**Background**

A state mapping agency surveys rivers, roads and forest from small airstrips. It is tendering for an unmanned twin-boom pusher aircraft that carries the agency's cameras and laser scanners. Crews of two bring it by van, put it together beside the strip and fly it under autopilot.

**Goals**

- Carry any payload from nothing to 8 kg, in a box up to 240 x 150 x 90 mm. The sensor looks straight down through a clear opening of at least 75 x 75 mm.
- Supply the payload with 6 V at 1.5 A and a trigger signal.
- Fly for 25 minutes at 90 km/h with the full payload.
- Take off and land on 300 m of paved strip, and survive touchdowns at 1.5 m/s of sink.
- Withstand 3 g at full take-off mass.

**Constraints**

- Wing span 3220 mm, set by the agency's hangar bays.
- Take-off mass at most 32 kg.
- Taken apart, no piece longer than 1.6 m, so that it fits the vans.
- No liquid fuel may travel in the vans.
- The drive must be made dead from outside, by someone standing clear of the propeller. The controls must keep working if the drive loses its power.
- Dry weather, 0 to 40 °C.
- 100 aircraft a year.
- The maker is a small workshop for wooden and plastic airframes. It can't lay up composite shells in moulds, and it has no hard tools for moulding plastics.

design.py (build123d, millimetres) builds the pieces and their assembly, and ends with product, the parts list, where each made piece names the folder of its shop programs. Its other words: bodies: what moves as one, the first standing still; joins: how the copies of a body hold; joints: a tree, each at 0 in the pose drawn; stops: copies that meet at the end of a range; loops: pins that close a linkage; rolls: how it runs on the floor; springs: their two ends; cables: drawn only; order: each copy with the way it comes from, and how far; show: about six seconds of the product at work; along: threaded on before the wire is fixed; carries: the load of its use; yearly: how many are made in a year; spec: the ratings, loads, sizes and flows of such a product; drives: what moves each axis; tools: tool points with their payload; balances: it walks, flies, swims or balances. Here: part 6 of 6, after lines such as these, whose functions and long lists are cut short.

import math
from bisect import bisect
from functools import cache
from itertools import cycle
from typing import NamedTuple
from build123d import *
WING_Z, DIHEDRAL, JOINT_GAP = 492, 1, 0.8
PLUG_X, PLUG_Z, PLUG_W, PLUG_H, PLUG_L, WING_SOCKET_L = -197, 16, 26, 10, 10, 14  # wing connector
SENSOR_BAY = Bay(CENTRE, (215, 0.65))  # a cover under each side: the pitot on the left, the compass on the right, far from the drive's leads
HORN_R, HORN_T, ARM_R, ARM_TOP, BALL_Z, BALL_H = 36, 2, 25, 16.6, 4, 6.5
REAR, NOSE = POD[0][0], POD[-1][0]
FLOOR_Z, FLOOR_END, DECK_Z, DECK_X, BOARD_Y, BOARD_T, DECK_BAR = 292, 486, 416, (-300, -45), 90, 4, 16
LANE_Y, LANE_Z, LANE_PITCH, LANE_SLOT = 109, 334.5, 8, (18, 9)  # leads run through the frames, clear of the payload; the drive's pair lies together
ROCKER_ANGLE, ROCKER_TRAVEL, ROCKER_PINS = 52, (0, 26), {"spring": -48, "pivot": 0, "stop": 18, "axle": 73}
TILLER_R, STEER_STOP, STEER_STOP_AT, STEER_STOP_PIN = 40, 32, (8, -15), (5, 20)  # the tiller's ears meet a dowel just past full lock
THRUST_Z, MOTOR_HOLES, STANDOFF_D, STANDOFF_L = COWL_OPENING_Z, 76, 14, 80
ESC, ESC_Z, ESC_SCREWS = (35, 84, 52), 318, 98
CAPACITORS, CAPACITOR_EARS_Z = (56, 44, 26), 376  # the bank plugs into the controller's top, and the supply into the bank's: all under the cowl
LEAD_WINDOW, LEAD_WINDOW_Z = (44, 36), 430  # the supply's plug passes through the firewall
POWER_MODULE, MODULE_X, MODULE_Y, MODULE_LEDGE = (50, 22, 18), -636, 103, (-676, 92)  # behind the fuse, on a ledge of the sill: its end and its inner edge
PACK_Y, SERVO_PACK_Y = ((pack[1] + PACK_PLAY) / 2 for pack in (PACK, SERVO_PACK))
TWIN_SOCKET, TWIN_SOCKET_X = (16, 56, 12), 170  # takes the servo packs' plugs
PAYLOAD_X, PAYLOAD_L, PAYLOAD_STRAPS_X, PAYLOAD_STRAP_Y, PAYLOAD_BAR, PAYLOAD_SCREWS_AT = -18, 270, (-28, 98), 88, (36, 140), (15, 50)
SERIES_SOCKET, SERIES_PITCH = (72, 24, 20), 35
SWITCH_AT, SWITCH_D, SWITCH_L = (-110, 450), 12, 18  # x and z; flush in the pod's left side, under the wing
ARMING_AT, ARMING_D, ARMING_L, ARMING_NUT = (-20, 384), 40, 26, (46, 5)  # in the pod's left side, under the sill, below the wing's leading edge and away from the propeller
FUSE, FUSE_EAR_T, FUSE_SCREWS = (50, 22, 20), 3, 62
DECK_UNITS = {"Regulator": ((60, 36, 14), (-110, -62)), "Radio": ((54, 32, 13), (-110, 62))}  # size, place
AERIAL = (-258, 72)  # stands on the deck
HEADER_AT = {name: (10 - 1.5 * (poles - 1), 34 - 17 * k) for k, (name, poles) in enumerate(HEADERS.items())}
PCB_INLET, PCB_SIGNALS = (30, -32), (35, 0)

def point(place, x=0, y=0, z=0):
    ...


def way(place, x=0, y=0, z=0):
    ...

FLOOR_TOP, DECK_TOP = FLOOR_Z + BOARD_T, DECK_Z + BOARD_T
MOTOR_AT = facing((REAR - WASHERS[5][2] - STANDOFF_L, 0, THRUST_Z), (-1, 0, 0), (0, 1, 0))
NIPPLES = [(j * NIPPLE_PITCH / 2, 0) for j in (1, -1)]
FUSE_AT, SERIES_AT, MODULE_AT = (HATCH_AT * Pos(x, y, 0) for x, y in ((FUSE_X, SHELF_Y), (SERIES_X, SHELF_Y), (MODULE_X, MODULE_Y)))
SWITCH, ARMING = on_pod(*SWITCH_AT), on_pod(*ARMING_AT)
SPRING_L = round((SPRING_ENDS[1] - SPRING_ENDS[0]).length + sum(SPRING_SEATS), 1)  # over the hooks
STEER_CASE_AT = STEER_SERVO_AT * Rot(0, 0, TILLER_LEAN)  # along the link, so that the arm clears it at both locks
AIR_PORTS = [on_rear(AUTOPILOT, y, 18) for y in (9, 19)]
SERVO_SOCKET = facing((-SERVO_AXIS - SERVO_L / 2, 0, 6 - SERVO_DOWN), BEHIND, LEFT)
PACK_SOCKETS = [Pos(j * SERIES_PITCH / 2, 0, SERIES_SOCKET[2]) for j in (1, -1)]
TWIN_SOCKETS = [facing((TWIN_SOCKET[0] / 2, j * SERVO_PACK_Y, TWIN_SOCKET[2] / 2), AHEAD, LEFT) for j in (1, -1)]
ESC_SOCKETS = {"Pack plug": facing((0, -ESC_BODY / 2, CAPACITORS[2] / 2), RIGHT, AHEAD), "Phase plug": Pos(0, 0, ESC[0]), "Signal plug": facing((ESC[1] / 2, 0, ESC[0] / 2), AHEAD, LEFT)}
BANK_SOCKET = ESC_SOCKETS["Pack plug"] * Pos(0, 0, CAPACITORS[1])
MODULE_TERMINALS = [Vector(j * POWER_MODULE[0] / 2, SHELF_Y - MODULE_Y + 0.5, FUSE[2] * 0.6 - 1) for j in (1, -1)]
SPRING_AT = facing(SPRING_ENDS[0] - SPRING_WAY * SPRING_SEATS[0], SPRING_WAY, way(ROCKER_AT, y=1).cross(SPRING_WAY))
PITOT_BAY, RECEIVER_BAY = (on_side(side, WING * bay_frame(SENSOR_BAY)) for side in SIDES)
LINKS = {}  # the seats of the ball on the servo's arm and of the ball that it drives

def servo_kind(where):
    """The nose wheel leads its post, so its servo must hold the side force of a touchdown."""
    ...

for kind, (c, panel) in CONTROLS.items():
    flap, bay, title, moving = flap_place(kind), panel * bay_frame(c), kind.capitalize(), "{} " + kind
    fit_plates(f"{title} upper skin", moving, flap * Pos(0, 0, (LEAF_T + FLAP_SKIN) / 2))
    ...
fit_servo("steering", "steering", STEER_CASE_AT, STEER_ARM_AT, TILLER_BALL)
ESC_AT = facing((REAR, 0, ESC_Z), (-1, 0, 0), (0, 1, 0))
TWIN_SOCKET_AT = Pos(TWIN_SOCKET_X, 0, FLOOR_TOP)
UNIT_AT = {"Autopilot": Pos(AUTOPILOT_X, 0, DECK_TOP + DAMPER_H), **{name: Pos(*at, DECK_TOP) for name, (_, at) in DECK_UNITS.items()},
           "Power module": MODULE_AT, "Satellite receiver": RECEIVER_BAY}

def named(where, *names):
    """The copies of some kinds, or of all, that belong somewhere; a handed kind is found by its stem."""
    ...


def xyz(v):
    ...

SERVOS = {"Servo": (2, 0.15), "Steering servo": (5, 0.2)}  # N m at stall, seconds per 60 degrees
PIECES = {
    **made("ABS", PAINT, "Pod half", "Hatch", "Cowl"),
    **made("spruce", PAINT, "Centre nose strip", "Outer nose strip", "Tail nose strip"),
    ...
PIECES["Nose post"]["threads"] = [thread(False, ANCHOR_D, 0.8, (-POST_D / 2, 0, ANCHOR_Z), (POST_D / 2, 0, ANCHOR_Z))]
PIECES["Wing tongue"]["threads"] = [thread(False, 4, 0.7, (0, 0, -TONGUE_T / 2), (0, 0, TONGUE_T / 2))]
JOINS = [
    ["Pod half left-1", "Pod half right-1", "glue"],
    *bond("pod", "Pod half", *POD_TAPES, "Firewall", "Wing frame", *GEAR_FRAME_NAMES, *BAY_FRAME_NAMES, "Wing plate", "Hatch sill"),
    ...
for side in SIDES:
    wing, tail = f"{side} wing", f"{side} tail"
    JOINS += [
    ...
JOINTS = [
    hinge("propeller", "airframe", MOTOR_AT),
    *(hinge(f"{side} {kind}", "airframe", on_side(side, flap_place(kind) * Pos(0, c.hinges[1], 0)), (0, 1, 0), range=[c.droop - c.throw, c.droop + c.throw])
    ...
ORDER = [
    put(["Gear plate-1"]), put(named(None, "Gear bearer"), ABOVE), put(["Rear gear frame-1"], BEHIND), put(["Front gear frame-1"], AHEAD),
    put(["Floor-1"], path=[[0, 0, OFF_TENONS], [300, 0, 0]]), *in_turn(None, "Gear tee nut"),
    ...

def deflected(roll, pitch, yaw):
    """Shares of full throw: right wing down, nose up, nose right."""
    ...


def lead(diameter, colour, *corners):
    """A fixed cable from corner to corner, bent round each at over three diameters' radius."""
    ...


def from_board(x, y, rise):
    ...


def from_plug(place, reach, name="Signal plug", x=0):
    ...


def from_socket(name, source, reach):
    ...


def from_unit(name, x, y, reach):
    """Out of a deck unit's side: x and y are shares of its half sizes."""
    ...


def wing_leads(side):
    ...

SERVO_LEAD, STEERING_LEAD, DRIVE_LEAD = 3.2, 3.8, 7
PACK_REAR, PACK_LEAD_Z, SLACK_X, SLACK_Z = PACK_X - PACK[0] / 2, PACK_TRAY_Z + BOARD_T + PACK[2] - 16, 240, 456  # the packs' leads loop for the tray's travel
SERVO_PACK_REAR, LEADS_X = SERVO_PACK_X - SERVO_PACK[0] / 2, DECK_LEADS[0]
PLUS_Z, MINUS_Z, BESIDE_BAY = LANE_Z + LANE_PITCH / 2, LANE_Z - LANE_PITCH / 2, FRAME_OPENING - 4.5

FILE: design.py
def pack_lead(colour, pack, pole):
    y, top = pack * PACK_Y + pole * 8, from_plug(SERIES_AT * PACK_SOCKETS[pack > 0], 28, "Pack plug", -pole * 8)
    return lead(DRIVE_LEAD, colour, (PACK_REAR, y, PACK_LEAD_Z), (SLACK_X, y, PACK_LEAD_Z), (SLACK_X, y, SLACK_Z), (top[1].X, y, SLACK_Z), *top[::-1])


def to_supply_plug(z, pole):
    """From the wing frame's lane, past the payload and through the gear frames and the firewall."""
    plug, top = from_plug(ESC_AT * BANK_SOCKET, LEAD_WINDOW_Z - CAPACITOR_EARS_Z - 30, "Pack plug", pole * 7)
    return [(-70, LANE_Y, z), (-140, BESIDE_BAY, z), (-306, BESIDE_BAY, z), (-340 + 5 * pole, top.Y, top.Z), top, plug]


def arming(x, z):
    """A terminal on the socket's barrel, ahead or below."""
    return Vector(ARMING_AT[0], LANE_Y, ARMING_AT[1]) + Vector(x, 0, z)


def at_module(end, reach):
    """Out of the front or the rear terminal."""
    return [point(MODULE_AT, *(q - Vector(end * out, 0, 0))) for q in [MODULE_TERMINALS[end < 0]] for out in (POWER_MODULE[0] / 4, -reach)]


def fused(end, reach=0):
    return point(FUSE_AT, end * (FUSE[0] / 2 + reach), 0, FUSE[2] * 0.6)


def hose(k):
    port, x = UNIT_AT["Autopilot"] * AIR_PORTS[k], PLUG_X - 12 - 6 * k
    foot = PITOT_BAY * Pos(*NIPPLES[k], 0)
    return lead(4, "clear", point(foot, z=1), point(foot, z=24), (x, SENSOR_BAY.bay[0] - 10 - 6 * k, WING_Z + 20), (x, 140, WING_Z + 12), (x, 96, WING_Z + 6), (LEADS_X - 6, port.position.Y, 476 - 6 * k),
                point(port, z=30), point(port, z=1))


CABLES = [
    *(pack_lead(colour, pack, pole) for pack in (1, -1) for colour, pole in (("red", 1), ("black", -1))),
    lead(DRIVE_LEAD, "red", point(SERIES_AT, -SERIES_SOCKET[0] / 2, 0, FUSE[2] * 0.6), fused(1)),
    lead(DRIVE_LEAD, "red", fused(-1), at_module(1, 0)[0]),
    lead(DRIVE_LEAD, "red", *at_module(-1, 14), arming(ARMING_D / 2 + 14, 0), arming(ARMING_D / 2 - 1, 0)),
    lead(DRIVE_LEAD, "red", arming(0, 1 - ARMING_D / 2), (ARMING_AT[0], LANE_Y, PLUS_Z), *to_supply_plug(PLUS_Z, 1)),
    lead(DRIVE_LEAD, "black", point(SERIES_AT), point(SERIES_AT, z=-48), (200, LANE_Y, MINUS_Z), *to_supply_plug(MINUS_Z, -1)),
    lead(2, "black", *(point(SERIES_AT, -SERIES_SOCKET[0] / 2 - x, -8, z) for x, z in ((0, 16), (8, 16), (20, 32), (130, 32))), *from_socket("Power module", "minus", 11)[::-1]),
    *(lead(5.5, "black", from_plug(ESC_AT * ESC_SOCKETS["Phase plug"], 0, "Phase plug", y)[0], (MOTOR_AT.position.X - 7, y, ESC_Z), (MOTOR_AT.position.X - 7, y, THRUST_Z - math.sqrt(34 ** 2 - y * y)))
      for y in (-10, 0, 10)),
    *(lead(3.6, "red", (SERVO_PACK_REAR, y, FLOOR_TOP + 13), (SERVO_PACK_REAR - 10, y, FLOOR_TOP + 13), *from_plug(TWIN_SOCKET_AT * place, 8, "Servo pack plug")[::-1])
      for place in TWIN_SOCKETS for y in [place.position.Y]),
    lead(5, "red", *(point(TWIN_SOCKET_AT, 0, -TWIN_SOCKET[1] / 2 - y, TWIN_SOCKET[2] / 2) for y in (0, 36)), (TWIN_SOCKET_X, -LANE_Y, PLUS_Z), (DECK_UNITS["Regulator"][1][0], -LANE_Y, PLUS_Z),
         *from_unit("Regulator", 0, -1, 29)[::-1]),
    lead(2.4, "black", *(point(SWITCH, z=-SWITCH_L - z) for z in (0, 14)), (-66, 70, 444), *from_socket("Regulator", "switch", 12)[::-1]),
    lead(3.6, "red", *from_unit("Regulator", -1, 0, 24), (LEADS_X - 4, -56, 464), *from_board(*PCB_INLET, 30)[::-1]),
    lead(4, "grey", *from_board(*PCB_SIGNALS, 34), (LEADS_X + 2, -3, 466), *from_socket("Autopilot", "board", 14)[::-1]),
    lead(3, "grey", *from_socket("Power module", "autopilot", 16), (-36, 94, 462), (-80, 86, 462), (LEADS_X + 10, 34, 442), (LEADS_X, 18, 442), *from_socket("Autopilot", "power module", 23)[::-1]),
    lead(2.4, "grey", *from_socket("Radio", "autopilot", 28), *from_socket("Autopilot", "radio", 13)[::-1]),
    lead(2.4, "grey", *from_socket("Satellite receiver", "autopilot", 16), (PLUG_X - 16, -180, WING_Z + 12), (PLUG_X - 16, -96, WING_Z + 6), (LEADS_X, -17, 470), *from_socket("Autopilot", "receiver", 20)[::-1]),
    lead(2.4, "black", *from_board(*HEADER_AT["speed controller"], 24), (LEADS_X, 32, 456), (LEADS_X, 32, 392), (-300, 75, 392), (REAR - ESC[0] / 2, 75, 392),
         *from_plug(ESC_AT * ESC_SOCKETS["Signal plug"], 30)[::-1]),
    lead(STEERING_LEAD, "black", *from_board(*HEADER_AT["steering"], 24), (LEADS_X, -28, 456), (LEADS_X, -40, 400), (LEADS_X - 8, -BESIDE_BAY, MINUS_Z), (-140, -BESIDE_BAY, MINUS_Z), (-75, -LANE_Y, MINUS_Z),
         (FLOOR_END + 4, -LANE_Y, MINUS_Z), (FLOOR_END - 2, -97, 284), (FLOOR_END - 2, -60, 266), *from_plug(STEER_CASE_AT * SERVO_SOCKET, 15, "Steering plug")[::-1]),
    hose(0), hose(1),
    lead(2.4, "black", (*AERIAL, DECK_TOP - 6), (*AERIAL, DECK_Z - 12), (LEADS_X, AERIAL[1] - 3, DECK_Z - 12), *from_unit("Radio", -1, 0.45, 41)[::-1]),
    *wing_leads("left"), *wing_leads("right"),
]

product = {
    "name": "Twin-boom pusher survey aircraft, 3220 mm span",
    "yearly": 100,
    "pieces": PIECES,
    "bodies": {"airframe": ["Pod half left-1"], **{joint["moves"]: named(joint["moves"]) for joint in JOINTS}},
    "joins": JOINS,
    "joints": JOINTS,
    "loops": [{"between": [f"{where} link", where], "type": "ball", "at": xyz(point(seats[1], z=BALL_Z)), "axis": xyz(way(seats[1], z=1))} for where, seats in LINKS.items()],
    "stops": [{"joint": "rocker", "at": end, "between": ["Stop buffer-1", "Stop cheek-1"]} for end in ROCKER_TRAVEL],
    "springs": [{"copy": "Nose spring-1", "from": ["rocker", xyz(SPRING_AT.position)], "to": ["steering", xyz(point(SPRING_AT, z=SPRING_L))]}],
    # Each servo turns its arm; it is listed at the surface that it moves, with the ratio of horn or tiller to arm at mid travel
    "drives": [{"joint": "propeller", "by": ["Motor stator-1", "Motor rotor-1"], "rated": 5, "peak": 6.9, "speed": 39000},
               *({"joint": where, "by": named(f"{where} bay", servo) + named(f"{where} arm", f"{servo} arm"), "rated": round(0.35 * stall * lever, 1), "peak": round(stall * lever, 1), "speed": round(60 / time / lever)}
                 for where in LINKS for servo in servo_kind(where)[:1] for stall, time in [SERVOS[servo]] for lever in [(TILLER_R if where == "steering" else HORN_R) / ARM_R])],
    "tools": [{"on": "Floor-1", "at": [PAYLOAD_X, 0, FLOOR_TOP], "payload_kg": 8}],
    "balances": True,
    "rolls": {"along": [1, 0, 0], "wheels": [["left wheel", "Main tyre-1"], ["right wheel", "Main tyre-2"], ["nose wheel", "Nose tyre-1"]]},
    "carries": [{"on": ["Floor-1"], "newtons": 80}],
    "cables": CABLES,
    "order": ORDER,
    "show": [{"move": {**deflected(1, 0, 1), "propeller": 180}, "seconds": 1.2},
             {"move": {**deflected(-1, 0, -1), "propeller": 720}, "seconds": 1.4},
             {"move": {**deflected(0, -1, 0), "propeller": 1800, "roll": 150, "rocker": 12}, "seconds": 1.2},
             {"move": {**deflected(0, 1, 0), "propeller": 5400, "roll": 1200, "rocker": 0}, "seconds": 2.2}],
    "spec": {"size": [2438, 3220, None], "volts": 43.2, "watts": 5600,
             "grams": 20000},
}
